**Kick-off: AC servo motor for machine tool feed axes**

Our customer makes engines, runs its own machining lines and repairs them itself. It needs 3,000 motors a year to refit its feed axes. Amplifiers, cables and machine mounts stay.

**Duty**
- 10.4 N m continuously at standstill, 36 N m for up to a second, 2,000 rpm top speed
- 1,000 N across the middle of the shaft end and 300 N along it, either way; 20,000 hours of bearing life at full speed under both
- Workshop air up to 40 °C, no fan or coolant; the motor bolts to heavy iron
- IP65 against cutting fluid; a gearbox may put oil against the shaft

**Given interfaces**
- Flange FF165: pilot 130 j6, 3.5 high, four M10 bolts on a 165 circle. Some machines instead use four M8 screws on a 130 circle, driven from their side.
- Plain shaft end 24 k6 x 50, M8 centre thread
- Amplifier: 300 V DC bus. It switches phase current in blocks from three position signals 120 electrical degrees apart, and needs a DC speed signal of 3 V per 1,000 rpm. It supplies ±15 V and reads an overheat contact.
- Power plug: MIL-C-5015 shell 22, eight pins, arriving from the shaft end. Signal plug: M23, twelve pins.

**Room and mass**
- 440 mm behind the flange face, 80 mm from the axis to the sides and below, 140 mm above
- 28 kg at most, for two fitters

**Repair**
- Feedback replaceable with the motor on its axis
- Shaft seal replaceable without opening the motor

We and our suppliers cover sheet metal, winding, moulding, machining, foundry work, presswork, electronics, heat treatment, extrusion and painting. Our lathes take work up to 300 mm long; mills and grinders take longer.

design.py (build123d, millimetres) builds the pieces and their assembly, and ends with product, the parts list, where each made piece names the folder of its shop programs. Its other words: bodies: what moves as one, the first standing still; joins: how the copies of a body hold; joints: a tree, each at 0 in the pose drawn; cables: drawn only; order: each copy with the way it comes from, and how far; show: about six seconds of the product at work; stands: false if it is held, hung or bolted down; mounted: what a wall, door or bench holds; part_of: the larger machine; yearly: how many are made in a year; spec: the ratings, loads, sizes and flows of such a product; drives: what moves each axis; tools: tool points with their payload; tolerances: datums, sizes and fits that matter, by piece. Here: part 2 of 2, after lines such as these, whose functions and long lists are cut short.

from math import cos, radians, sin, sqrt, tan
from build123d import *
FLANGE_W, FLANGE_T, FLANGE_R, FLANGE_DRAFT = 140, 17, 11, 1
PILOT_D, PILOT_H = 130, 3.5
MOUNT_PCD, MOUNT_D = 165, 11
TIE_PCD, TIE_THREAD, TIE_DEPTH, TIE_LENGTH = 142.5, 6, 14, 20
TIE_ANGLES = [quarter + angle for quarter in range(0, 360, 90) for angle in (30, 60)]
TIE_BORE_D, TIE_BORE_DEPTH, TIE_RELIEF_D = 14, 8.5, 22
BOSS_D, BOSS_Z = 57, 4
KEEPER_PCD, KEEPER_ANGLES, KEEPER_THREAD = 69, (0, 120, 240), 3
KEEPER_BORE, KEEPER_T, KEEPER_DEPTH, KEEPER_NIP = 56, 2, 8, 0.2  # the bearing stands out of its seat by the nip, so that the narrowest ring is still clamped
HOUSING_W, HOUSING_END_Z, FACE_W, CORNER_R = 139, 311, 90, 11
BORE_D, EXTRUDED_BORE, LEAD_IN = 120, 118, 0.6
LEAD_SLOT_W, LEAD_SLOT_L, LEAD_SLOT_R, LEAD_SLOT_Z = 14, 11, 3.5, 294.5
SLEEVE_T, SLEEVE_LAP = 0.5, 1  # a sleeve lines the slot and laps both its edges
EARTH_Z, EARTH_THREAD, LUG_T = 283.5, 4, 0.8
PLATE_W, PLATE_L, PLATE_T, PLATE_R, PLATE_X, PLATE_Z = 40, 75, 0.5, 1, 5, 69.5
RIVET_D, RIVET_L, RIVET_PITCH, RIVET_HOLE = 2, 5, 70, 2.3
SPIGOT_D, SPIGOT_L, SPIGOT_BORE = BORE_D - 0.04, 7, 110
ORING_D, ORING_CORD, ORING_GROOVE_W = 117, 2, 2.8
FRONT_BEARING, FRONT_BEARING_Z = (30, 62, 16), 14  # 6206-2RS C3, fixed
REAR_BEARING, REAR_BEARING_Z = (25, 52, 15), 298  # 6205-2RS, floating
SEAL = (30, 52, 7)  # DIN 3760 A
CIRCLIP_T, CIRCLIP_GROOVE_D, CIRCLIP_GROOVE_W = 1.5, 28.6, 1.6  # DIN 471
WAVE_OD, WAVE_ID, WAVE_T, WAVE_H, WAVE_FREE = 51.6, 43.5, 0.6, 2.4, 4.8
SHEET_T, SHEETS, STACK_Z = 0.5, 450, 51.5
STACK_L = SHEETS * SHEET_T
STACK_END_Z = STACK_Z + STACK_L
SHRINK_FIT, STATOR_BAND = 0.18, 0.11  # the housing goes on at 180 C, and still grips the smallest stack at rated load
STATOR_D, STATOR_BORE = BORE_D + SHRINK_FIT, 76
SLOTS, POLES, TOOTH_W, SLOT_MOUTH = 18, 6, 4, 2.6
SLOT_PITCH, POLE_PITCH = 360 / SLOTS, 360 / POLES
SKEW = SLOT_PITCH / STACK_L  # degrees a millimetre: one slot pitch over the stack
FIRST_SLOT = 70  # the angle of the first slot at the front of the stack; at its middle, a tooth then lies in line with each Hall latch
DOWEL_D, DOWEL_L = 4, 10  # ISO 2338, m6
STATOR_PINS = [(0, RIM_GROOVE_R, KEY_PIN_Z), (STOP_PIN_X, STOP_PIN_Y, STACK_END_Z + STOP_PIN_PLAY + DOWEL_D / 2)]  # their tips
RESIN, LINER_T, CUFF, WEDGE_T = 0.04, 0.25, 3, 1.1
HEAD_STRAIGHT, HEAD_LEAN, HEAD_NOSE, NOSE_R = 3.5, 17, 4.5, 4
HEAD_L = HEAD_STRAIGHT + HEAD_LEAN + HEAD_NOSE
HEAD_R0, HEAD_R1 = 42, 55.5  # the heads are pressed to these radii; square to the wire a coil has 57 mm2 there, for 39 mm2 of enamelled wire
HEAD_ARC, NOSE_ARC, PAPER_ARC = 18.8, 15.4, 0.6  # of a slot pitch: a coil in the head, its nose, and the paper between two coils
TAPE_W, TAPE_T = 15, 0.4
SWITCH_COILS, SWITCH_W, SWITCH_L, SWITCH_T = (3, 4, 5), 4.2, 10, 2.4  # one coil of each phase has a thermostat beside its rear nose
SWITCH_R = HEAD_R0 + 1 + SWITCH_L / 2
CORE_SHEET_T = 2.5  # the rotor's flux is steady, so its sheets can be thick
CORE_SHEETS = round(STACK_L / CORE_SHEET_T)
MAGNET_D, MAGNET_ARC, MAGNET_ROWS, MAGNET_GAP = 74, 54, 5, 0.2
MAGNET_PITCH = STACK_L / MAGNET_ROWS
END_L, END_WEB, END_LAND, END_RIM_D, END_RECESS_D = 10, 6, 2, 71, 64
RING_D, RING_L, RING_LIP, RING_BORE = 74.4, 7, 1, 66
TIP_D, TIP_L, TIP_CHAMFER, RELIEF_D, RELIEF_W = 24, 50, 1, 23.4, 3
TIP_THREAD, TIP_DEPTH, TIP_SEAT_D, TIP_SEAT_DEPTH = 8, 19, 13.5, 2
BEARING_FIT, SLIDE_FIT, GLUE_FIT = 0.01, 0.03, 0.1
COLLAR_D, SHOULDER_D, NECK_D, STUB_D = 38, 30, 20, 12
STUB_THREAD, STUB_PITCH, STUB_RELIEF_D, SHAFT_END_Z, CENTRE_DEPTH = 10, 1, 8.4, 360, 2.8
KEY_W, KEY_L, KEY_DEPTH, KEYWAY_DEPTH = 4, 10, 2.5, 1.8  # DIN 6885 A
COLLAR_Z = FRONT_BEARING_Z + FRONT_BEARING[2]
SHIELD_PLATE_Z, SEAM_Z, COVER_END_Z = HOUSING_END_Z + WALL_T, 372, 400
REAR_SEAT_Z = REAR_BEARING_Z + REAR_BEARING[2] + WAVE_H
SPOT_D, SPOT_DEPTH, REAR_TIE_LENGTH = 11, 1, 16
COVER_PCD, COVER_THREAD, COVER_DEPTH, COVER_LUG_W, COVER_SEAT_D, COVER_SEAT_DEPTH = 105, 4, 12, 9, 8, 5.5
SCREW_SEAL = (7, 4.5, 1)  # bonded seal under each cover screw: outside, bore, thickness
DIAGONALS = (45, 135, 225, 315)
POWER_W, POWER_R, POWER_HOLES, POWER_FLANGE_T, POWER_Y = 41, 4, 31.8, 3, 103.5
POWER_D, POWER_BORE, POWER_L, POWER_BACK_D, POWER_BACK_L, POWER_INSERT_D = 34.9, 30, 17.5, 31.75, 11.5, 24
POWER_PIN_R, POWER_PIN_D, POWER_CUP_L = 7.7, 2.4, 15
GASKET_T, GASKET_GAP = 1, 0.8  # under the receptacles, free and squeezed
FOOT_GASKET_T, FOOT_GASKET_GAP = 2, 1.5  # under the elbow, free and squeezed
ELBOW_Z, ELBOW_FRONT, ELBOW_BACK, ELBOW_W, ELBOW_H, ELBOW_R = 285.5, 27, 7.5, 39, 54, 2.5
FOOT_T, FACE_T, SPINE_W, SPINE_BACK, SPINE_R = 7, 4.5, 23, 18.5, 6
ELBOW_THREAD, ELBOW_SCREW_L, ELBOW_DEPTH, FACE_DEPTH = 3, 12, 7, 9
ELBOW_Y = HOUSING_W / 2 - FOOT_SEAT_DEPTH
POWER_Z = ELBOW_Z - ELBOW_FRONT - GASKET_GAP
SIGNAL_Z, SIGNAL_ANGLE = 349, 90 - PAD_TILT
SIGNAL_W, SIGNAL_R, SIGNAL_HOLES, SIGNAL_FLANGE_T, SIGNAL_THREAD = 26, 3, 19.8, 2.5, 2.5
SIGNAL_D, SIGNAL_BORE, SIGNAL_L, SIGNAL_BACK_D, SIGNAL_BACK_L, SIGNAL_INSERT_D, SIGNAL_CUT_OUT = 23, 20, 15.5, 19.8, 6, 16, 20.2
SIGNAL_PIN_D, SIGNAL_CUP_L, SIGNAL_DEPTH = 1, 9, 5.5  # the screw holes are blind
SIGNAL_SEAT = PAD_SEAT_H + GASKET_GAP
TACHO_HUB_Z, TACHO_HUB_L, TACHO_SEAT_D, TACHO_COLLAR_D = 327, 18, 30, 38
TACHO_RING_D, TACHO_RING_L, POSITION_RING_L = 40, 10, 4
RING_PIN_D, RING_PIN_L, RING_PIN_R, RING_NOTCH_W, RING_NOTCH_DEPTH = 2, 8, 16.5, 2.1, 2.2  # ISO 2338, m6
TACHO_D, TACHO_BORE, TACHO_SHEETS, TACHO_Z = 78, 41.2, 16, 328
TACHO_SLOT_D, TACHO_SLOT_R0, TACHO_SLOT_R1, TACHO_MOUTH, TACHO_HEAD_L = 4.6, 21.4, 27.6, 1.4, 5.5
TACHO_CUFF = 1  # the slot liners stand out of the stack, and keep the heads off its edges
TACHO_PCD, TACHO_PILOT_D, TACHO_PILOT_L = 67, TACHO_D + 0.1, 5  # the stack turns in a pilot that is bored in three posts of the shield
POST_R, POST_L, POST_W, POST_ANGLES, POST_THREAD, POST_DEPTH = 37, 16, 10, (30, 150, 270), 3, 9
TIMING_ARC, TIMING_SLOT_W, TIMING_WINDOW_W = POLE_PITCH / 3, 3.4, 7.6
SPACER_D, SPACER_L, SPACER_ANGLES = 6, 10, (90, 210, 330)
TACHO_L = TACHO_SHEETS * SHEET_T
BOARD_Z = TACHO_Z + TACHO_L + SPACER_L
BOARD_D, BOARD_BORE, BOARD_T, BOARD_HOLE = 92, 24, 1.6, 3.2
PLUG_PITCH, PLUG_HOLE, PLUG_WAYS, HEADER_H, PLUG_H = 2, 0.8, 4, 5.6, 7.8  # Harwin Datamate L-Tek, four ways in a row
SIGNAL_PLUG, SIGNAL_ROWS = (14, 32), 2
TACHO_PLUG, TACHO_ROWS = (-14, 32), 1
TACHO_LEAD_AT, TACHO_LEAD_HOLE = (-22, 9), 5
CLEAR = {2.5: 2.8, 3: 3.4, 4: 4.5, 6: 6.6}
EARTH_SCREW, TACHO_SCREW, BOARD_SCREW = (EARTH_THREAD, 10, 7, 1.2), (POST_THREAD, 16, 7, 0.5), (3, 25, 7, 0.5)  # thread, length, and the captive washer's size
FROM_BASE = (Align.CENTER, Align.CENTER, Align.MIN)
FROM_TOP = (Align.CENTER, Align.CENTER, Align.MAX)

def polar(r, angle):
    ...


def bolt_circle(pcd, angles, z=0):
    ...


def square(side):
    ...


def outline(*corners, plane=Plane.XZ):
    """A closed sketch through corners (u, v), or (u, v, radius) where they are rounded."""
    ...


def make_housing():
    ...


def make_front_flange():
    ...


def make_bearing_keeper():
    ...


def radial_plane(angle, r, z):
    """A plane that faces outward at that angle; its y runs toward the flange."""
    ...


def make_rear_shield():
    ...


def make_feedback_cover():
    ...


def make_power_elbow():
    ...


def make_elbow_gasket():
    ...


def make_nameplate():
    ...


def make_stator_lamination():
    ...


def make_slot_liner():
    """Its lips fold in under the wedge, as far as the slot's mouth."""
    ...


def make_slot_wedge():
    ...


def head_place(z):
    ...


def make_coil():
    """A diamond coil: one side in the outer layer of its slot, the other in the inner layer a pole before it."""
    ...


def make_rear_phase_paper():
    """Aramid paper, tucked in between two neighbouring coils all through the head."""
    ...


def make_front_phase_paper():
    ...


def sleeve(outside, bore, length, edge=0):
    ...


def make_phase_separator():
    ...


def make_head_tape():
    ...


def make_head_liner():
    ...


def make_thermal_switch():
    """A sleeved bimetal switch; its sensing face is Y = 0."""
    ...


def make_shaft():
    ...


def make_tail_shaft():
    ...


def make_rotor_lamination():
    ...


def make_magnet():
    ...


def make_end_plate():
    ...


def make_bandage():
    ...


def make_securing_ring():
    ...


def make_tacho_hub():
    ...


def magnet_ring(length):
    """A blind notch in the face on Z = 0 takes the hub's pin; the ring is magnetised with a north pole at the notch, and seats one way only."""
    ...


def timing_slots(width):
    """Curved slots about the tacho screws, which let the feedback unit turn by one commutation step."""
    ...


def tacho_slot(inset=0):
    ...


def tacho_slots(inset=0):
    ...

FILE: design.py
def make_tacho_lamination():
    with BuildPart() as lamination:
        with BuildSketch():
            Circle(TACHO_D / 2)
            Circle(TACHO_BORE / 2, mode=Mode.SUBTRACT)
            add(tacho_slots(), mode=Mode.SUBTRACT)
            with PolarLocations(TACHO_SLOT_R0, SLOTS):
                Rectangle(TACHO_SLOT_D, TACHO_MOUTH, mode=Mode.SUBTRACT)
            add(timing_slots(TIMING_SLOT_W), mode=Mode.SUBTRACT)
            with Locations(*bolt_circle(TACHO_PCD, SPACER_ANGLES)):
                Circle(BOARD_HOLE / 2, mode=Mode.SUBTRACT)
        extrude(amount=SHEET_T)
    return lamination.part


def make_tacho_liner():
    """Aramid paper round the slot on X, open at the slot's mouth."""
    with BuildPart() as liner:
        with BuildSketch(Plane.XY.offset(-TACHO_CUFF)):
            add(tacho_slot(RESIN))
            add(tacho_slot(RESIN + LINER_T), mode=Mode.SUBTRACT)
            with Locations((TACHO_SLOT_R0, 0)):
                Rectangle(TACHO_SLOT_D, TACHO_MOUTH, mode=Mode.SUBTRACT)
        extrude(amount=TACHO_L + 2 * TACHO_CUFF)
    return liner.part


def make_tacho_winding():
    r0, r1 = TACHO_SLOT_R0 - 0.2, TACHO_SLOT_R1 + 0.2
    with BuildPart() as winding:
        extrude(Pos(0, 0, -TACHO_CUFF) * tacho_slots(2 * RESIN + LINER_T), amount=TACHO_L + 2 * TACHO_CUFF)
        for z, tip in ((-TACHO_CUFF, -TACHO_HEAD_L), (TACHO_L + TACHO_CUFF, TACHO_L + TACHO_HEAD_L)):
            revolve(outline((r0, z), (r1, z), (r1, tip, 2), (r0, tip, 2)), Axis.Z)
    return winding.part


def plug_ways(rows, at=(0, 0)):
    return [(at[0] + (i - (PLUG_WAYS - 1) / 2) * PLUG_PITCH, at[1] + (row - (rows - 1) / 2) * PLUG_PITCH) for row in range(rows) for i in range(PLUG_WAYS)]


def make_feedback_board():
    with BuildPart() as board:
        with BuildSketch():
            Circle(BOARD_D / 2)
            Circle(BOARD_BORE / 2, mode=Mode.SUBTRACT)
            add(timing_slots(TIMING_WINDOW_W), mode=Mode.SUBTRACT)  # windows for the tacho screws and their driver
            with Locations(*bolt_circle(TACHO_PCD, SPACER_ANGLES)):
                Circle(BOARD_HOLE / 2, mode=Mode.SUBTRACT)
            with Locations(TACHO_LEAD_AT):
                Circle(TACHO_LEAD_HOLE / 2, mode=Mode.SUBTRACT)
            with Locations(*plug_ways(SIGNAL_ROWS, SIGNAL_PLUG), *plug_ways(TACHO_ROWS, TACHO_PLUG)):
                Circle(PLUG_HOLE / 2, mode=Mode.SUBTRACT)
        extrude(amount=BOARD_T)
    return board.part


# ---------------------------------------------------------------- bought parts
def plug_sketch(rows):
    """Two cut corners key the plug."""
    with BuildSketch() as plug:
        Rectangle(PLUG_WAYS * PLUG_PITCH + 1.5, rows * PLUG_PITCH + 1)
        chamfer(plug.vertices().group_by(Axis.Y)[0], 0.75)
    return plug.sketch


def make_header(rows):
    with BuildPart() as header:
        Box(PLUG_WAYS * PLUG_PITCH + 4.1, rows * PLUG_PITCH + 2, HEADER_H, align=FROM_BASE)
        extrude(Pos(0, 0, 1.5) * plug_sketch(rows), amount=HEADER_H, mode=Mode.SUBTRACT)
        with Locations(*plug_ways(rows)):
            Cylinder(0.3, 3, align=FROM_TOP)
    return header.part


def make_plug(rows):
    with BuildPart() as plug:
        extrude(Pos(0, 0, 1.5) * plug_sketch(rows), amount=PLUG_H - 1.5)
        with Locations((0, 0, PLUG_H)):
            Box(PLUG_WAYS * PLUG_PITCH + 2.5, rows * PLUG_PITCH + 2, PLUG_H - HEADER_H - 0.2, align=FROM_TOP)
    return plug.part


def flange_sketch(width, corner, holes, hole_d, bore):
    with BuildSketch() as flange:
        RectangleRounded(width, width, corner)
        Circle(bore / 2, mode=Mode.SUBTRACT)
        with Locations(*square(holes)):
            Circle(hole_d / 2, mode=Mode.SUBTRACT)
    return flange.sketch


def receptacle_shell(flange, flange_t, d, bore, length, back_d, back_l, insert_d, pitch):
    """A square-flange receptacle: the flange's back lies on Z = 0, the mouth is toward +Z, the key at -Y."""
    mouth = flange_t + length
    turns = [(d / 2 - 0.12 * pitch * (i % 2), flange_t + 1 + i * pitch / 2) for i in range(int(2 * (length - 2.5) / pitch))]  # the coupling thread's crests
    with BuildPart() as shell:
        extrude(flange, amount=flange_t)
        Cylinder(bore / 2 + 1.5, flange_t, align=FROM_BASE)
        Hole(insert_d / 2)
        revolve(outline((insert_d / 2, -back_l), (back_d / 2, -back_l), (back_d / 2, 0), (d / 2, 0), *turns, (bore / 2 + 1.1, mouth),
                        (bore / 2, mouth), (bore / 2, flange_t), (insert_d / 2, flange_t)), Axis.Z)
        with Locations((0, -bore / 2, flange_t)):
            Box(1.4, 2.4, length - 1.5, align=FROM_BASE)
    return shell.part


def receptacle_insert(d, front, back, pins, pin_d):
    with BuildPart() as insert:
        with BuildSketch(Plane.XY.offset(-back)):
            Circle(d / 2)
            with Locations(*pins):
                Circle(pin_d / 2, mode=Mode.SUBTRACT)
        extrude(amount=back + front)
    return insert.part


def contact_pin(d, tip, back, cup):
    """A round-nosed pin with a crimp barrel behind the insert."""
    with BuildPart() as pin:
        revolve(outline((0, -cup), (0.7 * d, -cup), (0.7 * d, -back), (d / 2, -back), (d / 2, tip, 0.45 * d), (0, tip)), Axis.Z)
    return pin.part


def make_gasket(flange):
    with BuildPart() as gasket:
        extrude(flange, amount=GASKET_T)
    return gasket.part


def make_lead_sleeve():
    """Round sleeving, eased into the shape of the lead slot; the elbow's seat is Z = 0."""
    with BuildPart() as lining:
        with BuildSketch(Plane.XY.offset(SLEEVE_LAP)):
            for inset, mode in ((RESIN, Mode.ADD), (RESIN + SLEEVE_T, Mode.SUBTRACT)):
                RectangleRounded(LEAD_SLOT_W - 2 * inset, LEAD_SLOT_L - 2 * inset, LEAD_SLOT_R - inset, mode=mode)
        extrude(amount=BORE_D / 2 - ELBOW_Y - 2 * SLEEVE_LAP)
    return lining.part


def make_earth_lug():
    """A ring lug for M4, its crimp barrel bent upright."""
    with BuildPart() as lug:
        with BuildSketch():
            Circle(4.25)
            Rectangle(8, 3.4, align=(Align.MIN, Align.CENTER))
            Circle(2.15, mode=Mode.SUBTRACT)
        extrude(amount=LUG_T)
        with Locations((7, 0, 0)):
            Cylinder(2, 8, align=FROM_BASE)
    return lug.part


def bearing_rings(bore, outside, width):
    """The inner ring, and the outer ring with its row of balls and two seals."""
    pitch_r, ball = (bore + outside) / 4, 0.15 * (outside - bore)
    land = 0.62 * ball
    with BuildPart() as inner:
        add(sleeve(2 * (pitch_r - land), bore, width, 0.3))
        with Locations((0, 0, width / 2)):
            Torus(pitch_r, ball + SLIDE_FIT, mode=Mode.SUBTRACT)
    with BuildPart() as outer:
        add(sleeve(outside, 2 * (pitch_r + land), width, 0.3))
        with Locations((0, 0, width / 2)):
            Torus(pitch_r, ball)  # balls and cage as one ring
        with Locations((0, 0, 0.6), (0, 0, width - 1.6)):
            add(sleeve(2 * (pitch_r + land) + 1, 2 * (pitch_r - land) + 0.2, 1))
    return inner.part, outer.part


def make_shaft_seal():
    """The closed side lies on Z = 0, the open side with the garter spring faces +Z."""
    r, h, w = SEAL[0] / 2, (SEAL[1] - SEAL[0]) / 2, SEAL[2]
    ring = [(0.93, 0), (1, 0.1), (1, 0.9), (0.93, 1), (0.8, 1), (0.76, 0.95), (0.76, 0.28)]
    lip = [(0.4, 0.28), (0.35, 0.42), (0.5, 0.56), (0.5, 0.76), (0.6, 0.8), (0.6, 0.92), (0.5, 1), (0.23, 1), (0, 0.72), (0.205, 0.28), (0.22, 0)]
    with BuildPart() as seal:
        revolve(outline(*[(r + a * h, b * w) for a, b in ring], *[(r + a * w, b * w) for a, b in lip]), Axis.Z)
        with Locations((0, 0, 0.66 * w)):
            Torus(r + 0.56 * w, 0.1 * w)
    return seal.part


def make_circlip():
    inner, lug, band, gap, ear = CIRCLIP_GROOVE_D / 2, 5, 3.5, 4.2, 4
    across = (gap + ear) / 2
    with BuildPart() as ring:
        with BuildSketch():
            with Locations((0, 0.2 * band)):
                Circle(inner + 0.8 * band)
            with Locations((-across, -0.6 * inner), (across, -0.6 * inner)):
                Rectangle(ear, inner + lug, align=(Align.CENTER, Align.MAX))
            Circle(inner + lug, mode=Mode.INTERSECT)
            Circle(inner, mode=Mode.SUBTRACT)
            Rectangle(gap, inner + 2 * lug, align=(Align.CENTER, Align.MAX), mode=Mode.SUBTRACT)
            with Locations(*[(x, -sqrt((inner + lug - 2) ** 2 - across**2)) for x in (-across, across)]):
                Circle(1, mode=Mode.SUBTRACT)
        extrude(amount=CIRCLIP_T)
    return ring.part


def make_wave_washer():
    wave = (WAVE_H - WAVE_T) / 2
    rims = [Edge.make_spline([(*polar(d / 2, a), wave + wave * cos(radians(3 * a))) for a in range(0, 360, 10)], periodic=True) for d in (WAVE_ID, WAVE_OD)]
    with BuildPart() as washer:
        extrude(Face.make_surface_from_curves(*rims), amount=WAVE_T, dir=(0, 0, 1))
    return washer.part


def make_o_ring():
    with BuildPart() as ring:
        Torus((ORING_D + ORING_CORD) / 2, ORING_CORD / 2)
    return ring.part


def make_dowel(d, length):
    with BuildPart() as dowel:
        Cylinder(d / 2, length, align=FROM_BASE)
        chamfer(dowel.edges().filter_by(GeomType.CIRCLE), d / 10)
    return dowel.part


def make_key():
    with BuildPart() as key:
        with BuildSketch():
            SlotOverall(KEY_L, KEY_W)
        extrude(amount=KEY_W)
        chamfer(key.edges().group_by(Axis.Z)[0] + key.edges().group_by(Axis.Z)[-1], 0.2)
    return key.part


def make_screw(d, length, button=False):
    """ISO 4762 cap screw or ISO 7380 button screw: the head bears on Z = 0."""
    head_d, key = {2.5: (4.5, 2), 3: (5.5, 2.5), 4: (7, 3), 6: (10, 5), 8: (13, 6)}[d]
    head = [(head_d / 2, 0), (head_d / 2, 0.9 * d), (head_d / 2 - 0.1 * d, d), (0, d)]
    if button:
        head_d, key = 1.9 * d, 0.65 * d
        head = [(head_d / 2, 0), (head_d / 2, 0.12 * d), (0.72 * d, 0.38 * d), (0.42 * d, 0.55 * d), (0, 0.55 * d)]
    with BuildPart() as screw:
        revolve(outline((0, -length), (0.4 * d, -length), (d / 2, 0.1 * d - length), (d / 2, 0), *head), Axis.Z)
        with BuildSketch(Plane.XY.offset(head[-1][1])):
            RegularPolygon(key / 2, 6, major_radius=False)
        extrude(amount=-0.55 * head[-1][1], mode=Mode.SUBTRACT)
    return screw.part


def make_combi_screw(d, length, washer_d, washer_t):
    """A cap screw with a captive washer, which bears on Z = 0."""
    with BuildPart() as screw:
        Cylinder(washer_d / 2, washer_t, align=FROM_BASE)
        with Locations((0, 0, washer_t)):
            add(make_screw(d, length))
    return screw.part


def make_lock_nut(d, flats, hexagon, height):
    """ISO 10511, with its nylon ring above the hexagon."""
    with BuildPart() as nut:
        with BuildSketch():
            RegularPolygon(flats / 2, 6, major_radius=False)
        extrude(amount=hexagon)
        Cylinder(0.47 * flats, height, align=FROM_BASE)
        Hole(d / 2)
    return nut.part


def make_rivet():
    """ISO 8746 grooved pin with a round head, which bears on Z = 0."""
    with BuildPart() as rivet:
        with BuildSketch(Plane.XZ):
            with BuildLine():
                TangentArc((0, 1.2), (1.75, 0), tangent=(1, 0))
                Polyline((1.75, 0), (RIVET_D / 2 + 0.02, 0), (RIVET_D / 2 + 0.02, 0.6 - RIVET_L), (0.38 * RIVET_D, -RIVET_L), (0, -RIVET_L), (0, 1.2))
            make_face()
        revolve(axis=Axis.Z)
    return rivet.part


# ---------------------------------------------------------------- places
MOTOR = Location(Plane((0, 0, FLANGE_W / 2), x_dir=(-1, 0, 0), z_dir=(0, 1, 0)))
FLIP = Rot(0, 180, 0)
POWER_PINS = [(0, 0)] + [polar(POWER_PIN_R, 180 + i * 360 / 7) for i in range(7)]
SIGNAL_PINS = [polar(5.8, 10 + 40 * i) for i in range(9)] + [polar(2.2, 30 + 120 * i) for i in range(3)]


def on_axis(z, angle=0, r=0):
    return MOTOR * Pos(*polar(r, angle), z) * Rot(0, 0, angle)


def on_top(x, y, z):
    """Standing upright at that point of the motor's frame."""
    return MOTOR * Pos(x, 0, 0) * Location(radial_plane(90, y, z)) * Rot(0, 0, 180)


ELBOW = on_top(0, ELBOW_Y, ELBOW_Z)
POWER = MOTOR * Pos(0, POWER_Y, POWER_Z) * FLIP
SIGNAL = MOTOR * Location(radial_plane(SIGNAL_ANGLE, SIGNAL_SEAT, SIGNAL_Z))
BOARD_TOP = on_axis(BOARD_Z + BOARD_T)
EARTH = on_top(0, ELBOW_Y, EARTH_Z) * Rot(0, 0, 180)
COLLAR_FACES = (TACHO_HUB_Z + TACHO_RING_L, TACHO_HUB_Z + TACHO_HUB_L - POSITION_RING_L)
NOSE_Z = STACK_END_Z + HEAD_L
FIRST_NOSE = FIRST_SLOT + (STACK_L + HEAD_STRAIGHT) * SKEW - POLE_PITCH / 2 + (NOSE_ARC - HEAD_ARC) / 2  # the middle of the first coil's rear nose
SWITCH_ANGLES = [FIRST_NOSE + i * SLOT_PITCH + NOSE_ARC / 2 for i in SWITCH_COILS]

if __name__ == "__main__":
    stator_sheet, rotor_sheet, tacho_sheet = make_stator_lamination(), make_rotor_lamination(), make_tacho_lamination()
    liner, wedge, coil, magnet, tacho_liner = make_slot_liner(), make_slot_wedge(), make_coil(), make_magnet(), make_tacho_liner()
    separator, tape, end_plate, securing_ring = make_phase_separator(), make_head_tape(), make_end_plate(), make_securing_ring()
    front_paper, rear_paper, head_liner, switch = make_front_phase_paper(), make_rear_phase_paper(), make_head_liner(), make_thermal_switch()
    front_inner, front_outer = bearing_rings(*FRONT_BEARING)
    rear_inner, rear_outer = bearing_rings(*REAR_BEARING)
    power_flange = flange_sketch(POWER_W, POWER_R, POWER_HOLES, CLEAR[ELBOW_THREAD], POWER_BACK_D + 0.2)
    signal_flange = flange_sketch(SIGNAL_W, SIGNAL_R, SIGNAL_HOLES, CLEAR[SIGNAL_THREAD], SIGNAL_BACK_D + 0.2)
    power_pin = contact_pin(POWER_PIN_D, POWER_FLANGE_T + 11.5, POWER_BACK_L, POWER_CUP_L)
    signal_pin = contact_pin(SIGNAL_PIN_D, SIGNAL_FLANGE_T + 11, SIGNAL_BACK_L, SIGNAL_CUP_L)
    flange_screw, shield_screw, keeper_screw, cover_screw = make_screw(6, TIE_LENGTH), make_screw(6, REAR_TIE_LENGTH), make_screw(KEEPER_THREAD, 8), make_screw(COVER_THREAD, 25)
    elbow_screw, power_screw, signal_screw = make_screw(ELBOW_THREAD, ELBOW_SCREW_L), make_screw(3, 10, button=True), make_screw(2.5, 8, button=True)
    board_screw, tacho_screw, tacho_nut = make_combi_screw(*BOARD_SCREW), make_combi_screw(*TACHO_SCREW), make_lock_nut(3, 5.5, 2.4, 4)
    stator_pin, between_coils = make_dowel(DOWEL_D, DOWEL_L), Rot(0, 0, SLOT_PITCH / 2)
    o_ring, rivet, spacer, screw_seal = make_o_ring(), make_rivet(), sleeve(SPACER_D, BOARD_HOLE, SPACER_L, 0.2), sleeve(*SCREW_SEAL)
    slots = [on_axis(STACK_Z, FIRST_SLOT + i * SLOT_PITCH) for i in range(SLOTS)]
    sunk = Pos(0, 0, -(GASKET_T + GASKET_GAP) / 2)
    assembly = Compound(children=[
        MOTOR * make_housing(),  # Housing-1
        MOTOR * make_front_flange(),  # Front flange-1
        MOTOR * make_rear_shield(),  # Rear shield-1
        MOTOR * make_feedback_cover(),  # Feedback cover-1
        *[on_axis(z) * o_ring for z in (FLANGE_T + SPIGOT_L / 2, HOUSING_END_Z - SPIGOT_L / 2, SEAM_Z + SPIGOT_L / 2)],  # O-ring
        *[on_axis(TIE_BORE_DEPTH, a, TIE_PCD / 2) * FLIP * flange_screw for a in TIE_ANGLES],  # Flange screw
        *[on_axis(SHIELD_PLATE_Z - SPOT_DEPTH, a, TIE_PCD / 2) * shield_screw for a in TIE_ANGLES],  # Shield screw
        *[on_axis(COVER_END_Z - COVER_SEAT_DEPTH, a, COVER_PCD / 2) * screw_seal for a in DIAGONALS],  # Screw seal
        *[on_axis(COVER_END_Z - COVER_SEAT_DEPTH + SCREW_SEAL[2], a, COVER_PCD / 2) * cover_screw for a in DIAGONALS],  # Cover screw
        on_top(PLATE_X, HOUSING_W / 2, PLATE_Z) * make_nameplate(),  # Nameplate-1
        *[on_top(PLATE_X, HOUSING_W / 2 + PLATE_T, PLATE_Z + side * RIVET_PITCH / 2) * rivet for side in (-1, 1)],  # Drive rivet
        *[on_axis(STACK_Z + i * SHEET_T, FIRST_SLOT + (i + 0.5) * SHEET_T * SKEW) * stator_sheet for i in range(SHEETS)],  # Stator lamination
        *[place * liner for place in slots],  # Slot liner
        *[place * coil for place in slots],  # Coil
        *[place * wedge for place in slots],  # Slot wedge
        *[on_axis(z) * separator for z in (STACK_Z - HEAD_STRAIGHT - HEAD_LEAN + 0.5, STACK_END_Z + HEAD_STRAIGHT + 0.5)],  # Phase separator
        *[place * between_coils * head_place(-HEAD_STRAIGHT) * front_paper for place in slots],  # Front phase paper
        *[place * between_coils * head_place(STACK_L + HEAD_STRAIGHT) * rear_paper for place in slots],  # Rear phase paper
        *[on_axis(z) * tape for z in (STACK_Z - HEAD_STRAIGHT - TAPE_W, STACK_END_Z + HEAD_STRAIGHT)],  # Head tape
        *[on_axis(z) * head_liner for z in (STACK_Z - HEAD_L, STACK_END_Z + HEAD_STRAIGHT)],  # Head liner
        *[on_axis(NOSE_Z - HEAD_NOSE, a, SWITCH_R) * switch for a in SWITCH_ANGLES],  # Thermal switch
        *[on_top(*tip) * stator_pin for tip in STATOR_PINS],  # Stator pin
        MOTOR * make_shaft(),  # Shaft-1
        MOTOR * make_tail_shaft(),  # Tail shaft-1
        on_axis(TIP_SEAT_DEPTH - TIP_L) * FLIP * make_screw(TIP_THREAD, 16),  # Shaft-end screw-1
        *[on_axis(STACK_Z + i * CORE_SHEET_T) * rotor_sheet for i in range(CORE_SHEETS)],  # Rotor lamination
        *[on_axis(STACK_Z + MAGNET_GAP / 2 + row * MAGNET_PITCH, pole * POLE_PITCH) * magnet for row in range(MAGNET_ROWS) for pole in range(POLES)],  # Magnet
        *[place * end_plate for place in (on_axis(STACK_Z) * FLIP, on_axis(STACK_END_Z))],  # End plate
        on_axis(STACK_Z) * make_bandage(),  # Bandage-1
        *[place * Pos(0, 0, END_L + RING_LIP - RING_L) * securing_ring for place in (on_axis(STACK_Z) * FLIP, on_axis(STACK_END_Z))],  # Securing ring
        on_axis(FRONT_BEARING_Z) * front_inner,  # Front bearing inner ring-1
        on_axis(FRONT_BEARING_Z) * front_outer,  # Front bearing outer ring-1
        on_axis(FRONT_BEARING_Z - CIRCLIP_T) * make_circlip(),  # Circlip-1
        on_axis(COLLAR_Z) * make_bearing_keeper(),  # Bearing keeper-1
        *[on_axis(COLLAR_Z + KEEPER_T, a, KEEPER_PCD / 2) * keeper_screw for a in KEEPER_ANGLES],  # Keeper screw
        on_axis(BOSS_Z + SEAL[2]) * FLIP * make_shaft_seal(),  # Shaft seal-1
        on_axis(REAR_BEARING_Z) * rear_inner,  # Rear bearing inner ring-1
        on_axis(REAR_BEARING_Z) * rear_outer,  # Rear bearing outer ring-1
        on_axis(REAR_SEAT_Z - WAVE_H) * make_wave_washer(),  # Wave washer-1
        ELBOW * make_power_elbow(),  # Power elbow-1

        ELBOW * Pos(0, 0, (FOOT_GASKET_GAP - FOOT_GASKET_T) / 2) * make_elbow_gasket(),  # Elbow gasket-1
        *[ELBOW * Pos(x, y, FOOT_T) * elbow_screw for x, y in square(POWER_HOLES)],  # Elbow screw
        EARTH * make_earth_lug(),  # Earth lug-1
        EARTH * Pos(0, 0, LUG_T) * make_combi_screw(*EARTH_SCREW),  # Earth screw-1
        on_top(0, ELBOW_Y, LEAD_SLOT_Z) * make_lead_sleeve(),  # Lead sleeve-1
        POWER * receptacle_shell(power_flange, POWER_FLANGE_T, POWER_D, POWER_BORE, POWER_L, POWER_BACK_D, POWER_BACK_L, POWER_INSERT_D, 25.4 / 18),  # Power receptacle shell-1
        POWER * receptacle_insert(POWER_INSERT_D, POWER_FLANGE_T, POWER_BACK_L, POWER_PINS, POWER_PIN_D),  # Power receptacle insert-1
        *[POWER * Pos(x, y) * power_pin for x, y in POWER_PINS],  # Power pin
        POWER * sunk * make_gasket(power_flange),  # Power gasket-1
        *[POWER * Pos(x, y, POWER_FLANGE_T) * power_screw for x, y in square(POWER_HOLES)],  # Power receptacle screw
        SIGNAL * receptacle_shell(signal_flange, SIGNAL_FLANGE_T, SIGNAL_D, SIGNAL_BORE, SIGNAL_L, SIGNAL_BACK_D, SIGNAL_BACK_L, SIGNAL_INSERT_D, 1),  # Feedback receptacle shell-1
        SIGNAL * receptacle_insert(SIGNAL_INSERT_D, SIGNAL_FLANGE_T, SIGNAL_BACK_L, SIGNAL_PINS, SIGNAL_PIN_D),  # Feedback receptacle insert-1
        *[SIGNAL * Pos(x, y) * signal_pin for x, y in SIGNAL_PINS],  # Feedback pin
        SIGNAL * sunk * make_gasket(signal_flange),  # Feedback gasket-1
        *[SIGNAL * Pos(x, y, SIGNAL_FLANGE_T) * signal_screw for x, y in square(SIGNAL_HOLES)],  # Feedback receptacle screw
        on_top(0, STUB_D / 2 - KEY_DEPTH, TACHO_HUB_Z + TACHO_HUB_L / 2) * Rot(0, 0, 90) * make_key(),  # Tacho key-1
        on_axis(TACHO_HUB_Z, 90) * make_tacho_hub(),  # Tacho hub-1
        on_axis((sum(COLLAR_FACES) - RING_PIN_L) / 2, 0, RING_PIN_R) * make_dowel(RING_PIN_D, RING_PIN_L),  # Ring pin-1
        on_axis(COLLAR_FACES[0], 180) * FLIP * magnet_ring(TACHO_RING_L),  # Tacho magnet ring-1
        on_axis(COLLAR_FACES[1]) * magnet_ring(POSITION_RING_L),  # Position magnet ring-1
        on_axis(TACHO_HUB_Z + TACHO_HUB_L) * sleeve(20, 10.5, 2),  # Clamp washer-1
        on_axis(TACHO_HUB_Z + TACHO_HUB_L + 2) * make_lock_nut(STUB_THREAD, 16, 8.4, 11.4),  # Clamp nut-1
        *[on_axis(TACHO_Z + i * SHEET_T) * tacho_sheet for i in range(TACHO_SHEETS)],  # Tacho lamination
        *[on_axis(TACHO_Z, i * SLOT_PITCH) * tacho_liner for i in range(SLOTS)],  # Tacho liner
        on_axis(TACHO_Z) * make_tacho_winding(),  # Tacho winding-1
        *[on_axis(TACHO_Z + TACHO_L, a, TACHO_PCD / 2) * tacho_screw for a in POST_ANGLES],  # Tacho screw
        *[on_axis(TACHO_Z + TACHO_L, a, TACHO_PCD / 2) * spacer for a in SPACER_ANGLES],  # Tacho spacer
        *[on_axis(TACHO_Z, a, TACHO_PCD / 2) * FLIP * Rot(0, 0, 30) * tacho_nut for a in SPACER_ANGLES],  # Tacho nut
        on_axis(BOARD_Z) * make_feedback_board(),  # Feedback board-1
        *[on_axis(BOARD_Z + BOARD_T, a, TACHO_PCD / 2) * board_screw for a in SPACER_ANGLES],  # Board screw
        BOARD_TOP * Pos(*SIGNAL_PLUG) * make_header(SIGNAL_ROWS),  # Signal header-1
        BOARD_TOP * Pos(*SIGNAL_PLUG) * make_plug(SIGNAL_ROWS),  # Signal plug-1
        BOARD_TOP * Pos(*TACHO_PLUG) * make_header(TACHO_ROWS),  # Tacho header-1
        BOARD_TOP * Pos(*TACHO_PLUG) * make_plug(TACHO_ROWS),  # Tacho plug-1
    ])


# ---------------------------------------------------------------- wiring
def wire(d, finish, *way):
    """A lead through points of the motor's frame, each with its direction."""
    turn = Location(MOTOR.position * 0, MOTOR.orientation)
    return {"d": d, "finish": finish, "through": [["frame", list((MOTOR * Pos(point)).position), list((turn * Pos(Vector(heading).normalized())).position)] for point, heading in way]}


def round_way(r, angle, z, way=1, climb=0):
    return (*polar(r, angle), z), (*polar(1, angle + 90 * way), climb)


DOWN, BACK, FORWARD = (0, -1, 0), (0, 0, 1), (0, 0, -1)
CUP_Z = POWER_Z + POWER_CUP_L
LANE_R = (HEAD_R1 + TAPE_T + BORE_D / 2) / 2 - 0.5  # leads are laced round the rear head at this radius
TAP_Z = NOSE_Z - HEAD_NOSE + 0.4


def power_lead(d, finish, pin, x, z, *rest):
    """From a pin's crimp barrel back through the elbow, and down at x, z."""
    px, py = POWER_PINS[pin]
    bend = min(z - CUP_Z, 16)
    return wire(d, finish, ((-px, POWER_Y + py, CUP_Z), BACK), ((x, POWER_Y + py - bend - 2, z), DOWN), *rest)


def phase_lead(finish, pin, x):
    """Straight down onto a nose that lies under the slot."""
    return power_lead(2.6, finish, pin, x, TAP_Z, ((x, sqrt(HEAD_R1**2 - x**2), TAP_Z), DOWN))


def laced_lead(d, finish, pin, x, z, r, angle, end_z, slant=0):
    """Through the slot, round the rear head, and inward to that radius and angle."""
    way, bend = 1 if angle > 90 else -1, 3.7 * d  # a millimetre along the lane is a degree
    inward = Vector(*polar(-1, angle), 0) + Vector(*polar(slant, angle + 90 * way), 0)
    return power_lead(d, finish, pin, x, z, ((x, LANE_R + bend, z), DOWN), round_way(LANE_R, 90 - x + way * bend, z, way),
                      round_way(LANE_R, angle - way * bend, end_z, way), ((*polar(r, angle), end_z), inward))


def switch_link(first, last):
    r, z = SWITCH_R + SWITCH_L / 2 - 0.7, NOSE_Z - HEAD_NOSE + SWITCH_W
    return wire(1.2, "white plastic", round_way(r, first + 2, z, climb=1), round_way(r + 0.8, (first + last) / 2 + 1.3, NOSE_Z + 1.5), round_way(r, last + 0.6, z, climb=-1))


def coil_link(finish, r, start, span):
    """A sleeved link from one coil's nose to another's, laid on the rear winding head."""
    first, last = FIRST_NOSE + start * SLOT_PITCH + 2, FIRST_NOSE + (start + span) * SLOT_PITCH - 2
    return wire(2, finish, round_way(r, first, NOSE_Z, climb=0.4), round_way(r, (first + last) / 2, NOSE_Z + 1.5), round_way(r, last, NOSE_Z, climb=-0.4))


def signal_lead(finish, pin, way):
    cup = MOTOR.inverse() * SIGNAL * Pos(*SIGNAL_PINS[pin], -SIGNAL_CUP_L)
    x, y = plug_ways(SIGNAL_ROWS, SIGNAL_PLUG)[way]
    top, start = BOARD_Z + BOARD_T + PLUG_H, cup.position
    rise = start - Vector(*polar(4.5, SIGNAL_ANGLE), -5)
    return wire(1.1, finish, (start, (*polar(-1, SIGNAL_ANGLE), 0)), (rise, BACK), ((rise.X, rise.Y, top + 6), BACK), ((x, y, top + 6), FORWARD), ((x, y, top), FORWARD))


def tacho_lead(finish, way):
    x, y = plug_ways(TACHO_ROWS, TACHO_PLUG)[way]
    hole = Vector(TACHO_LEAD_AT) + Vector(polar(1, 90 * way))
    top = BOARD_Z + BOARD_T + PLUG_H
    return wire(0.9, finish, ((hole.X, hole.Y, TACHO_Z + TACHO_L + TACHO_HEAD_L), BACK), ((hole.X, hole.Y, top + 2), BACK), ((x, y, top + 2), FORWARD), ((x, y, top), FORWARD))


# ---------------------------------------------------------------- product
def copies(name, count):
    return [f"{name}-{i + 1}" for i in range(count)]


def bonded(name, count):
    stack = copies(name, count)
    return [[a, b, "glue"] for a, b in zip(stack, stack[1:])]


def put(names, way, travel):
    return {"put": [names] if isinstance(names, str) else names, "from": list(way), "travel": travel}


def wound(names, how="wound"):
    return [{"put": [name], "in_place": how} for name in names]


def unit(name, material, finish, grams, **more):
    return {"bought": name, "material": material, "finish": finish, "grams": grams, **more}


def combi_screw(washer, pitch, grams, d, length, washer_d, washer_t):
    thread = {"male": True, "d": d, "pitch": pitch, "from": [0, 0, 0], "to": [0, 0, washer_t - length]}
    return unit(f"socket cap screw M{d} x {length} with captive {washer}", "steel 8.8", "zinc steel", grams, threads=[thread])


FRONT, REAR, TOP = (0, -1, 0), (0, 1, 0), (0, 0, 1)
OUTWARD = (-cos(radians(SIGNAL_ANGLE)), 0, sin(radians(SIGNAL_ANGLE)))
POWER_UNIT = "power receptacle MIL-C-5015 shell 22, square flange, 8 crimp pins, 23 A 500 V, 125 C, IP65"
SIGNAL_UNIT = "signal receptacle M23, square flange, 12 crimp pins, 7 A 150 V, 125 C, IP65"
FRONT_UNIT = "deep groove ball bearing 6206-2RS C3, 30 x 62 x 16"
REAR_UNIT = "deep groove ball bearing 6205-2RS, 25 x 52 x 15"
MAGNETS, ROW_SHEETS = copies("Magnet", POLES * MAGNET_ROWS), CORE_SHEETS // MAGNET_ROWS
POWER_PARTS = ["Power receptacle shell-1", "Power receptacle insert-1", *copies("Power pin", len(POWER_PINS))]
SIGNAL_PARTS = ["Feedback receptacle shell-1", "Feedback receptacle insert-1", *copies("Feedback pin", len(SIGNAL_PINS))]
PHASES = (("black plastic", 44), ("red plastic", 47), ("blue plastic", 50))

product = {
    "name": "Permanent-magnet AC servo motor, 10.4 N m, 2000 rpm",
    "yearly": 3000,
    "part_of": "machine tool feed axis",
    "stands": False,
    "mounted": ["Front flange-1"],
    "pieces": {
        "Housing": {"folder": "housing", "material": "aluminium 6063-T6", "finish": "#696a6d paint"},
        "Front flange": {"folder": "front_flange", "material": "aluminium A356", "finish": "aluminium"},
        "Rear shield": {"folder": "rear_shield", "material": "aluminium A356", "finish": "#38383d paint"},
        "Feedback cover": {"folder": "feedback_cover", "material": "aluminium A380", "finish": "#38383d paint"},
        "Power elbow": {"folder": "power_elbow", "material": "aluminium A380", "finish": "#444449 paint"},
        "Elbow gasket": {"folder": "elbow_gasket", "material": "rubber FKM", "finish": "black rubber"},
        "Nameplate": {"folder": "nameplate", "material": "aluminium 5052-H32", "finish": "aluminium"},
        "Bearing keeper": {"folder": "bearing_keeper", "material": "structural steel S355", "finish": "zinc steel"},
        "Stator lamination": {"folder": "stator_lamination", "material": "electrical steel M400-50A", "finish": "steel"},
        "Rotor lamination": {"folder": "rotor_lamination", "material": "steel DC01", "finish": "steel"},
        "Tacho lamination": {"folder": "tacho_lamination", "material": "electrical steel M400-50A", "finish": "steel"},
        "Shaft": {"folder": "shaft", "material": "steel C45", "finish": "bright steel"},
        "Tail shaft": {"folder": "tail_shaft", "material": "steel C45", "finish": "bright steel"},
        "End plate": {"folder": "end_plate", "material": "aluminium 6061-T6", "finish": "aluminium"},
        "Securing ring": {"folder": "securing_ring", "material": "stainless steel 304", "finish": "stainless steel"},
        "Tacho hub": {"folder": "tacho_hub", "material": "free-cutting steel 11SMnPb30", "finish": "zinc steel"},
        "Feedback board": {"folder": "feedback_board", "material": "FR4", "finish": "green"},
        "Coil": unit("enamelled copper winding wire, class F, 3 x 0.95 mm, 16 turns", "copper", "copper", 200),
        "Tacho winding": unit("enamelled copper winding wire, class F, 0.56 mm, three phases of 84 turns in star", "copper", "copper", 45),
        "Slot liner": unit("aramid paper slot liner 0.25 mm, class F", "aramid paper", "#e8dcb8 plastic", 2.8, flexible=True),
        "Tacho liner": unit("aramid paper slot liner 0.25 mm, class F, 10 long", "aramid paper", "#e8dcb8 plastic", 0.04, flexible=True),
        "Slot wedge": unit("polyester glass slot wedge 1.1 mm, class F", "polyester glass", "#d9c27a plastic", 4, flexible=True),
        "Phase separator": unit("aramid paper strip 0.25 x 16 mm", "aramid paper", "#e8dcb8 plastic", 1.3, flexible=True),
        "Front phase paper": unit("aramid phase paper 0.25 mm, class F", "aramid paper", "#e8dcb8 plastic", 0.15, flexible=True),
        "Rear phase paper": unit("aramid phase paper 0.25 mm, class F, folded the other way", "aramid paper", "#e8dcb8 plastic", 0.15, flexible=True),
        "Head tape": unit("woven glass lacing tape 15 mm", "glass fibre", "white fabric", 3, flexible=True),
        "Head liner": unit("aramid paper strip 0.25 x 21.5 mm", "aramid paper", "#e8dcb8 plastic", 1.5, flexible=True),
        "Bandage": unit("glass banding tape with epoxy, 0.4 mm as wound", "glass fibre epoxy", "#b9b48a plastic", 42),
        "Magnet": unit("hard ferrite arc segment magnet R37 x R29 x 44.8, 54 degrees, Y33H-2, Br 0.42 T", "ferrite", "#2e2e30 ceramic", 54),
        "Tacho magnet ring": unit("bonded SmCo ring magnet 40 x 30 x 10, Br 0.6 T, -0.035 %/K, six poles on the rim, north at its index notch", "bonded magnet", "#2e2e30 ceramic", 37),
        "Position magnet ring": unit("bonded ring magnet 40 x 30 x 4, NdFeB, 130 C, six poles on the face, north at its index notch", "bonded magnet", "#2e2e30 ceramic", 12),
        "Thermal switch": unit("miniature bimetal winding thermostat 135 C, opens when hot, 250 V 2 A", "steel, sleeved", "white plastic", 0.5),
        "Front bearing inner ring": unit(FRONT_UNIT, "bearing steel", "bright steel", 65),
        "Front bearing outer ring": unit(FRONT_UNIT, "bearing steel", "bright steel", 135),
        "Rear bearing inner ring": unit(REAR_UNIT, "bearing steel", "bright steel", 42),
        "Rear bearing outer ring": unit(REAR_UNIT, "bearing steel", "bright steel", 88),
        "Circlip": unit("shaft circlip DIN 471 30 x 1.5, groove 28.6 x 1.6", "spring steel", "blackened spring steel", 3.2, flexible=True),
        "Wave washer": unit(f"wave spring washer for bearing 6205, {WAVE_OD} x {WAVE_ID} x {WAVE_T}, free height {WAVE_FREE}, 100 N at {WAVE_H}", "spring steel", "bright steel", 2.85, flexible=True),
        "Shaft seal": unit("rotary shaft seal 30 x 52 x 7, type A, nbr", "rubber", "black rubber", 20),
        "Screw seal": unit("self-centring bonded seal M4, 4.5 x 7 x 1, nitrile", "steel with a nitrile lip", "zinc steel", 0.15),
        "O-ring": {"bought": "ORING 117x2"},
        "Power receptacle shell": unit(POWER_UNIT, "brass", "nickel", 70),
        "Power receptacle insert": unit(POWER_UNIT, "PBT-GF30 V0", "black plastic", 5),
        "Power pin": unit(POWER_UNIT, "brass", "gold", 1.2),
        "Power gasket": unit("flange gasket for MIL-C-5015 shell 22, nbr, 1 mm", "rubber", "black rubber", 1.4),
        "Feedback receptacle shell": unit(SIGNAL_UNIT, "brass", "nickel", 24),
        "Feedback receptacle insert": unit(SIGNAL_UNIT, "PBT-GF30 V0", "black plastic", 2.5),
        "Feedback pin": unit(SIGNAL_UNIT, "brass", "gold", 0.2),
        "Feedback gasket": unit("flange gasket for M23 receptacle, nbr, 1 mm", "rubber", "black rubber", 0.5),
        "Lead sleeve": unit("silicone-coated braided sleeving 18 x 0.5 mm, class H", "silicone", "#b5442e plastic", 0.6, flexible=True),
        "Earth lug": unit("crimp ring terminal M4, 90 degrees, 1.5-2.5 mm2", "copper, tinned", "tin", 0.9),
        "Signal header": unit("Harwin Datamate L-Tek board header, 2 x 4 ways, 2 A, 125 C", "PPS-GF40", "black plastic", 0.7),
        "Signal plug": unit("Harwin Datamate L-Tek crimp plug, 2 x 4 ways, 2 A, 125 C", "PPS-GF40", "black plastic", 0.7),
        "Tacho header": unit("Harwin Datamate L-Tek board header, 4 ways, 2 A, 125 C", "PPS-GF40", "black plastic", 0.4),
        "Tacho plug": unit("Harwin Datamate L-Tek crimp plug, 4 ways, 2 A, 125 C", "PPS-GF40", "black plastic", 0.4),
        "Stator pin": {"bought": "ISO2338 4x10"},
        "Ring pin": {"bought": "ISO2338 2x8"},
        "Tacho key": unit("parallel key DIN6885 A 4 x 4 x 10, steel C45", "steel C45", "bright steel", 1.1),
        "Tacho spacer": unit("round spacer M3 x 10, bore 3.2, outside 6, aluminium", "aluminium", "aluminium", 0.55),
        "Drive rivet": unit("grooved pin 2 x 5, round head, steel, ISO 8746", "mild steel", "zinc steel", 0.18),
        "Flange screw": {"bought": "ISO4762 M6x20", "finish": "blackened steel"},
        "Shield screw": {"bought": "ISO4762 M6x16", "finish": "blackened steel"},
        "Cover screw": {"bought": "ISO4762 M4x25", "finish": "blackened steel"},
        "Keeper screw": {"bought": "ISO4762 M3x8"},
        "Shaft-end screw": {"bought": "ISO4762 M8x16", "finish": "blackened steel"},
        "Elbow screw": {"bought": "ISO4762 M3x12", "finish": "blackened steel"},
        "Earth screw": combi_screw("lock washer, DIN 6900", 0.7, 2, *EARTH_SCREW),
        "Power receptacle screw": {"bought": "ISO7380 M3x10", "finish": "blackened steel"},
        "Feedback receptacle screw": {"bought": "ISO7380 M2.5x8", "finish": "blackened steel"},
        "Tacho screw": combi_screw("plain washer, ISO 10644", 0.5, 1.2, *TACHO_SCREW),
        "Tacho nut": {"bought": "ISO10511 M3"},
        "Board screw": combi_screw("plain washer, ISO 10644", 0.5, 1.7, *BOARD_SCREW),
        "Clamp washer": {"bought": "ISO7089 M10"},
        "Clamp nut": {"bought": "ISO10511 M10x1"},
    },
    "bodies": {
        "frame": ["Housing-1"],
        "rotor": ["Shaft-1", "Tail shaft-1", "Shaft-end screw-1", *copies("Rotor lamination", CORE_SHEETS), *MAGNETS, *copies("End plate", 2), "Bandage-1", *copies("Securing ring", 2),
                  "Front bearing inner ring-1", "Rear bearing inner ring-1", "Circlip-1", "Tacho key-1", "Tacho hub-1", "Ring pin-1", "Tacho magnet ring-1", "Position magnet ring-1", "Clamp washer-1", "Clamp nut-1"],
    },
    "joints": [{"name": "shaft", "type": "hinge", "on": "frame", "moves": "rotor", "at": [0, 0, FLANGE_W / 2], "axis": FRONT}],
    # The magnets give 0.31 T at 20 C and 0.264 T at their working 95 C: 12 live slots x 32 conductors x 0.264 T x 225 mm x 38 mm = 0.87 N m an ampere, hot.
    # So 12 A hold 10.4 N m and 42 A give 36 N m; the winding has 1.02 ohm cold, loses 200 W at 12 A and 110 C, and makes 215 V at 2000 rpm, cold.
    "drives": [{"joint": "shaft", "by": ["Coil-1", "Magnet-1"], "rated": 10.4, "peak": 36, "speed": 12000, "brake": False}],
    # The motor carries no payload: this is the 1000 N with which a belt may pull across the shaft end
    "tools": [{"on": "Shaft-1", "at": [0, -TIP_L / 2, FLANGE_W / 2], "payload_kg": 100}],
    # The keeper, tacho and shaft-end screws go in with thread lock, which is listed as no join
    "joins": [
        *bonded("Stator lamination", SHEETS), *bonded("Rotor lamination", CORE_SHEETS), *bonded("Tacho lamination", TACHO_SHEETS),
        *[["Housing-1", name, "press"] for name in copies("Stator lamination", SHEETS)], *[[name, "Housing-1", "press"] for name in copies("Stator pin", 2)],
        ["Rotor lamination-1", "Shaft-1", "glue"], [f"Rotor lamination-{CORE_SHEETS}", "Tail shaft-1", "glue"], ["Tail shaft-1", "Shaft-1", "braze"],
        # The impregnating resin binds each of these to all that it touches; one neighbour is named
        *[[liner, "Stator lamination-1", "glue"] for liner in copies("Slot liner", SLOTS)],
        *[[f"{name}-{i + 1}", f"Slot liner-{i + 1}", "glue"] for name in ("Coil", "Slot wedge") for i in range(SLOTS)],
        *[[band, "Coil-1", "glue"] for band in copies("Phase separator", 2) + copies("Head tape", 2) + copies("Head liner", 2)],
        *[[paper, f"Head liner-{i + 1}", "glue"] for i, end in enumerate(("Front", "Rear")) for paper in copies(f"{end} phase paper", SLOTS)],
        *[[f"Thermal switch-{i + 1}", f"Coil-{coil + 1}", "glue"] for i, coil in enumerate(SWITCH_COILS)],
        *[[liner, "Tacho lamination-1", "glue"] for liner in copies("Tacho liner", SLOTS)], ["Tacho winding-1", "Tacho liner-1", "glue"],
        *[[name, f"Rotor lamination-{i // POLES * ROW_SHEETS + ROW_SHEETS // 2}", "glue"] for i, name in enumerate(MAGNETS)],
        *[[name, "Bandage-1", "glue"] for name in MAGNETS + copies("End plate", 2) + copies("Securing ring", 2)],
        ["End plate-1", "Shaft-1", "glue"], ["End plate-2", "Tail shaft-1", "glue"], ["Lead sleeve-1", "Housing-1", "glue"],
        ["Tacho magnet ring-1", "Tacho hub-1", "glue"], ["Position magnet ring-1", "Tacho hub-1", "glue"],
        ["Ring pin-1", "Tacho hub-1", "press"], ["Front bearing inner ring-1", "Shaft-1", "press"], ["Rear bearing inner ring-1", "Tail shaft-1", "press"],
        ["Shaft seal-1", "Front flange-1", "press"],
        *[[name, "Housing-1", "press"] for name in copies("Drive rivet", 2)],
        ["Signal header-1", "Feedback board-1", "solder"], ["Tacho header-1", "Feedback board-1", "solder"],
        # The plugs hold by the grip of their contacts, and come out by hand
        ["Signal plug-1", "Signal header-1", "press"], ["Tacho plug-1", "Tacho header-1", "press"],
    ],
    # The amplifier stands in the cabinet, with the fuses, the stop circuit and its contactor; its cables end at the two receptacles.
    # Power: three phases from a 300 V DC bus, 12 A standing and 42 A for a second, by 1.5 mm2 leads to the first three coils.
    # The phases take the middle pin and the two top ones, whose bare barrels stand well clear of the elbow's walls.
    # Each phase runs through every third coil to the star point at the last three; every second coil is wound the other way round.
    # Earth: a lug on the elbow's milled, unpainted seat. Flange, shield, cover and elbow are screwed down on bare faces.
    # Thermal switches: one in each phase, in series, 24 V, 10 mA from the amplifier, by two pins of the power receptacle. Two more pins are spare, for a brake.
    # They open at 135 C, 20 K under class F; the amplifier limits the peak current to a second.
    # Feedback: +15 V and -15 V, 100 mA at most, from the amplifier to the board; three Hall signals and 3 V per 1000 rpm go back on the same loom.
    # Tacho winding: three phases and the star point, by four leads to the board. It gives 2.6 V per 1000 rpm; the board's trimmer sets 2.1 to 3.9 V.
    # The feedback runs at up to 100 C; its parts, plugs and ETFE leads are rated for 125 C.
    # The power leads get their crimp pins on the winding bench. They are fed out through the slot before the shield goes on, and click into the receptacle's keyed insert.
    # Their 40 mm of slack, for drawing out a receptacle, isn't drawn
    "cables": [
        laced_lead(2.6, "black plastic", 0, -2, LEAD_SLOT_Z - 2.5, HEAD_R1, FIRST_NOSE, TAP_Z, slant=2), phase_lead("red plastic", 7, 4.4), phase_lead("blue plastic", 6, -4.2),
        power_lead(2.6, "#9acd32 plastic", 2, 7, EARTH_Z, ((7, ELBOW_Y + 8, EARTH_Z), DOWN)),
        laced_lead(1.2, "white plastic", 4, -4.4, LEAD_SLOT_Z - 0.5, SWITCH_R + SWITCH_L / 2, SWITCH_ANGLES[0] + 1.3, NOSE_Z - 2),
        laced_lead(1.2, "white plastic", 3, -4.4, LEAD_SLOT_Z - 3.5, SWITCH_R + SWITCH_L / 2, SWITCH_ANGLES[-1] + 1.3, NOSE_Z - 2),
        *[switch_link(first, last) for first, last in zip(SWITCH_ANGLES, SWITCH_ANGLES[1:])],
        *[coil_link(finish, r, phase + 3 * i, 3) for phase, (finish, r) in enumerate(PHASES) for i in range(POLES - 1)],
        *[coil_link("white plastic", PHASES[i][1], SLOTS - 3 + i, 1) for i in range(2)],
        *[signal_lead(f"{colour} plastic", pin, way) for way, (pin, colour) in enumerate(zip((3, 2, 1, 0, 4, 6, 7, 8), ("red", "blue", "white", "black", "orange", "yellow", "grey", "brown")))],
        *[tacho_lead(f"{colour} plastic", way) for way, colour in enumerate(("black", "red", "blue", "white"))],
    ],
    "order": [
        {"group": "shaft", "steps": [{"put": ["Shaft-1"]}, put("Tail shaft-1", REAR, 30)]},
        {"group": "stator", "steps": [
            *[put(name, REAR, 2) for name in copies("Stator lamination", SHEETS)],
            # Liners and wedges are pushed in along the skewed slots, and the papers tucked between the layers and the coils
            *wound(copies("Slot liner", SLOTS), "threaded"), *wound(copies("Coil", SLOTS)), *wound(copies("Slot wedge", SLOTS), "threaded"),
            *wound(copies("Phase separator", 2) + copies("Head liner", 2), "threaded"),
            *wound(copies("Front phase paper", SLOTS) + copies("Rear phase paper", SLOTS), "threaded"),
            put(copies("Thermal switch", len(SWITCH_COILS)), REAR, 10), *wound(copies("Head tape", 2))]},
        {"group": "flange", "steps": [
            {"put": ["Front flange-1"]}, put(["Front bearing inner ring-1", "Front bearing outer ring-1"], REAR, 25),
            put("Bearing keeper-1", REAR, 10), put(copies("Keeper screw", 3), REAR, 15), put("O-ring-1", REAR, 15)]},
        {"group": "rotor", "steps": [
            {"put": ["End plate-1"]}, *[put(name, REAR, 5) for name in copies("Rotor lamination", CORE_SHEETS)],
            put("@shaft", FRONT, 325), put("End plate-2", REAR, 90),  # the rotor is magnetised in a fixture that its tacho keyway clocks
            *[put(name, (-cos(radians(i * POLE_PITCH)), 0, sin(radians(i * POLE_PITCH))), 15) for i, name in enumerate(MAGNETS)],
            *wound(["Bandage-1"]), put("Securing ring-1", FRONT, 100), put("Securing ring-2", REAR, 90),
            put(["Rear bearing inner ring-1", "Rear bearing outer ring-1"], REAR, 65), put("Tacho key-1", TOP, 10),
            put("@flange", FRONT, 85), put("Circlip-1", FRONT, 70)]},
        {"group": "feedback hub", "steps": [{"put": ["Tacho hub-1"]}, put("Ring pin-1", REAR, 12), put("Tacho magnet ring-1", FRONT, 15), put("Position magnet ring-1", REAR, 10)]},
        {"group": "feedback unit", "steps": [
            *[put(name, REAR, 2) for name in copies("Tacho lamination", TACHO_SHEETS)], put(copies("Tacho liner", SLOTS), REAR, 12), *wound(["Tacho winding-1"]),
            put(copies("Tacho spacer", 3), REAR, 10), put("Feedback board-1", REAR, 10), put(["Signal header-1", "Tacho header-1"], REAR, 10),
            put(copies("Board screw", 3), REAR, 30), put(copies("Tacho nut", 3), FRONT, 10), put("Tacho plug-1", REAR, 10)]},
        # The stator drops into the hot housing with 0.27 of play, its groove under the key pin's hole.
        {"put": ["Housing-1"]}, put("@stator", REAR, 1000), put(copies("Stator pin", 2), TOP, 15), put("Lead sleeve-1", TOP, 20),
        put("@rotor", FRONT, 1000), put(copies("Flange screw", 8), FRONT, 30),
        put("Wave washer-1", REAR, 50), put("O-ring-2", REAR, 60), put("Rear shield-1", REAR, 70), put(copies("Shield screw", 8), REAR, 25),
        put("Shaft seal-1", FRONT, 70),
        put("Earth lug-1", TOP, 15), put("Earth screw-1", TOP, 15), put("Elbow gasket-1", TOP, 15), put("Power elbow-1", TOP, 20),
        put(copies("Elbow screw", 2), TOP, 65), *[{"put": [f"Elbow screw-{i}"], "path": [[0, 0, ELBOW_SCREW_L + 0.1], [side * 65, 0, 0]]} for i, side in ((3, -1), (4, 1))],
        put("Power gasket-1", FRONT, 10), put(POWER_PARTS, FRONT, 20), put(copies("Power receptacle screw", 4), FRONT, 15),
        put("Feedback gasket-1", OUTWARD, 10), put(SIGNAL_PARTS, OUTWARD, 15), put(copies("Feedback receptacle screw", 4), OUTWARD, 12),
        put("@feedback hub", REAR, 60), put("Clamp washer-1", REAR, 40), put("Clamp nut-1", REAR, 40),
        put("@feedback unit", REAR, 65), put(copies("Tacho screw", 3), REAR, 65), put("Signal plug-1", REAR, 35),
        put("O-ring-3", REAR, 15), put("Feedback cover-1", REAR, 20), put(copies("Screw seal", 4), REAR, 10), put(copies("Cover screw", 4), REAR, 35),
        put("Nameplate-1", TOP, 10), put(copies("Drive rivet", 2), TOP, 10), put("Shaft-end screw-1", FRONT, 25),
    ],
    "tolerances": {"Stator lamination": {"features": [{"at": [0, STATOR_D / 2, SHEET_T / 2], "size": [-STATOR_BAND / 2, STATOR_BAND / 2]}]}},
    "show": [{"move": {"shaft": 90}, "seconds": 1}, {"move": {"shaft": 810}, "seconds": 3, "steady": True}, {"move": {"shaft": 0}, "seconds": 2.5}],
    "spec": {
        # The watts are standing torque times top speed; the lasting output is lower
        "grams": 23000, "size": [FLANGE_W, 456, 194], "volts": 300, "watts": 2200, "ip": 65,
        "mates": [["Front flange-1", f"PCD {MOUNT_PCD}"], ["Front flange-1", f"PCD {PILOT_D}"]],
        "loads": [{"on": "Shaft-1", "newtons": 1000, "way": [0, 0, -1], "at": [0, -TIP_L / 2, FLANGE_W / 2]},
                  {"on": "Shaft-1", "newtons": 300, "way": REAR, "at": [0, -TIP_L, FLANGE_W / 2]}, {"joint": "shaft", "newton_metres": 36}],
    },
}
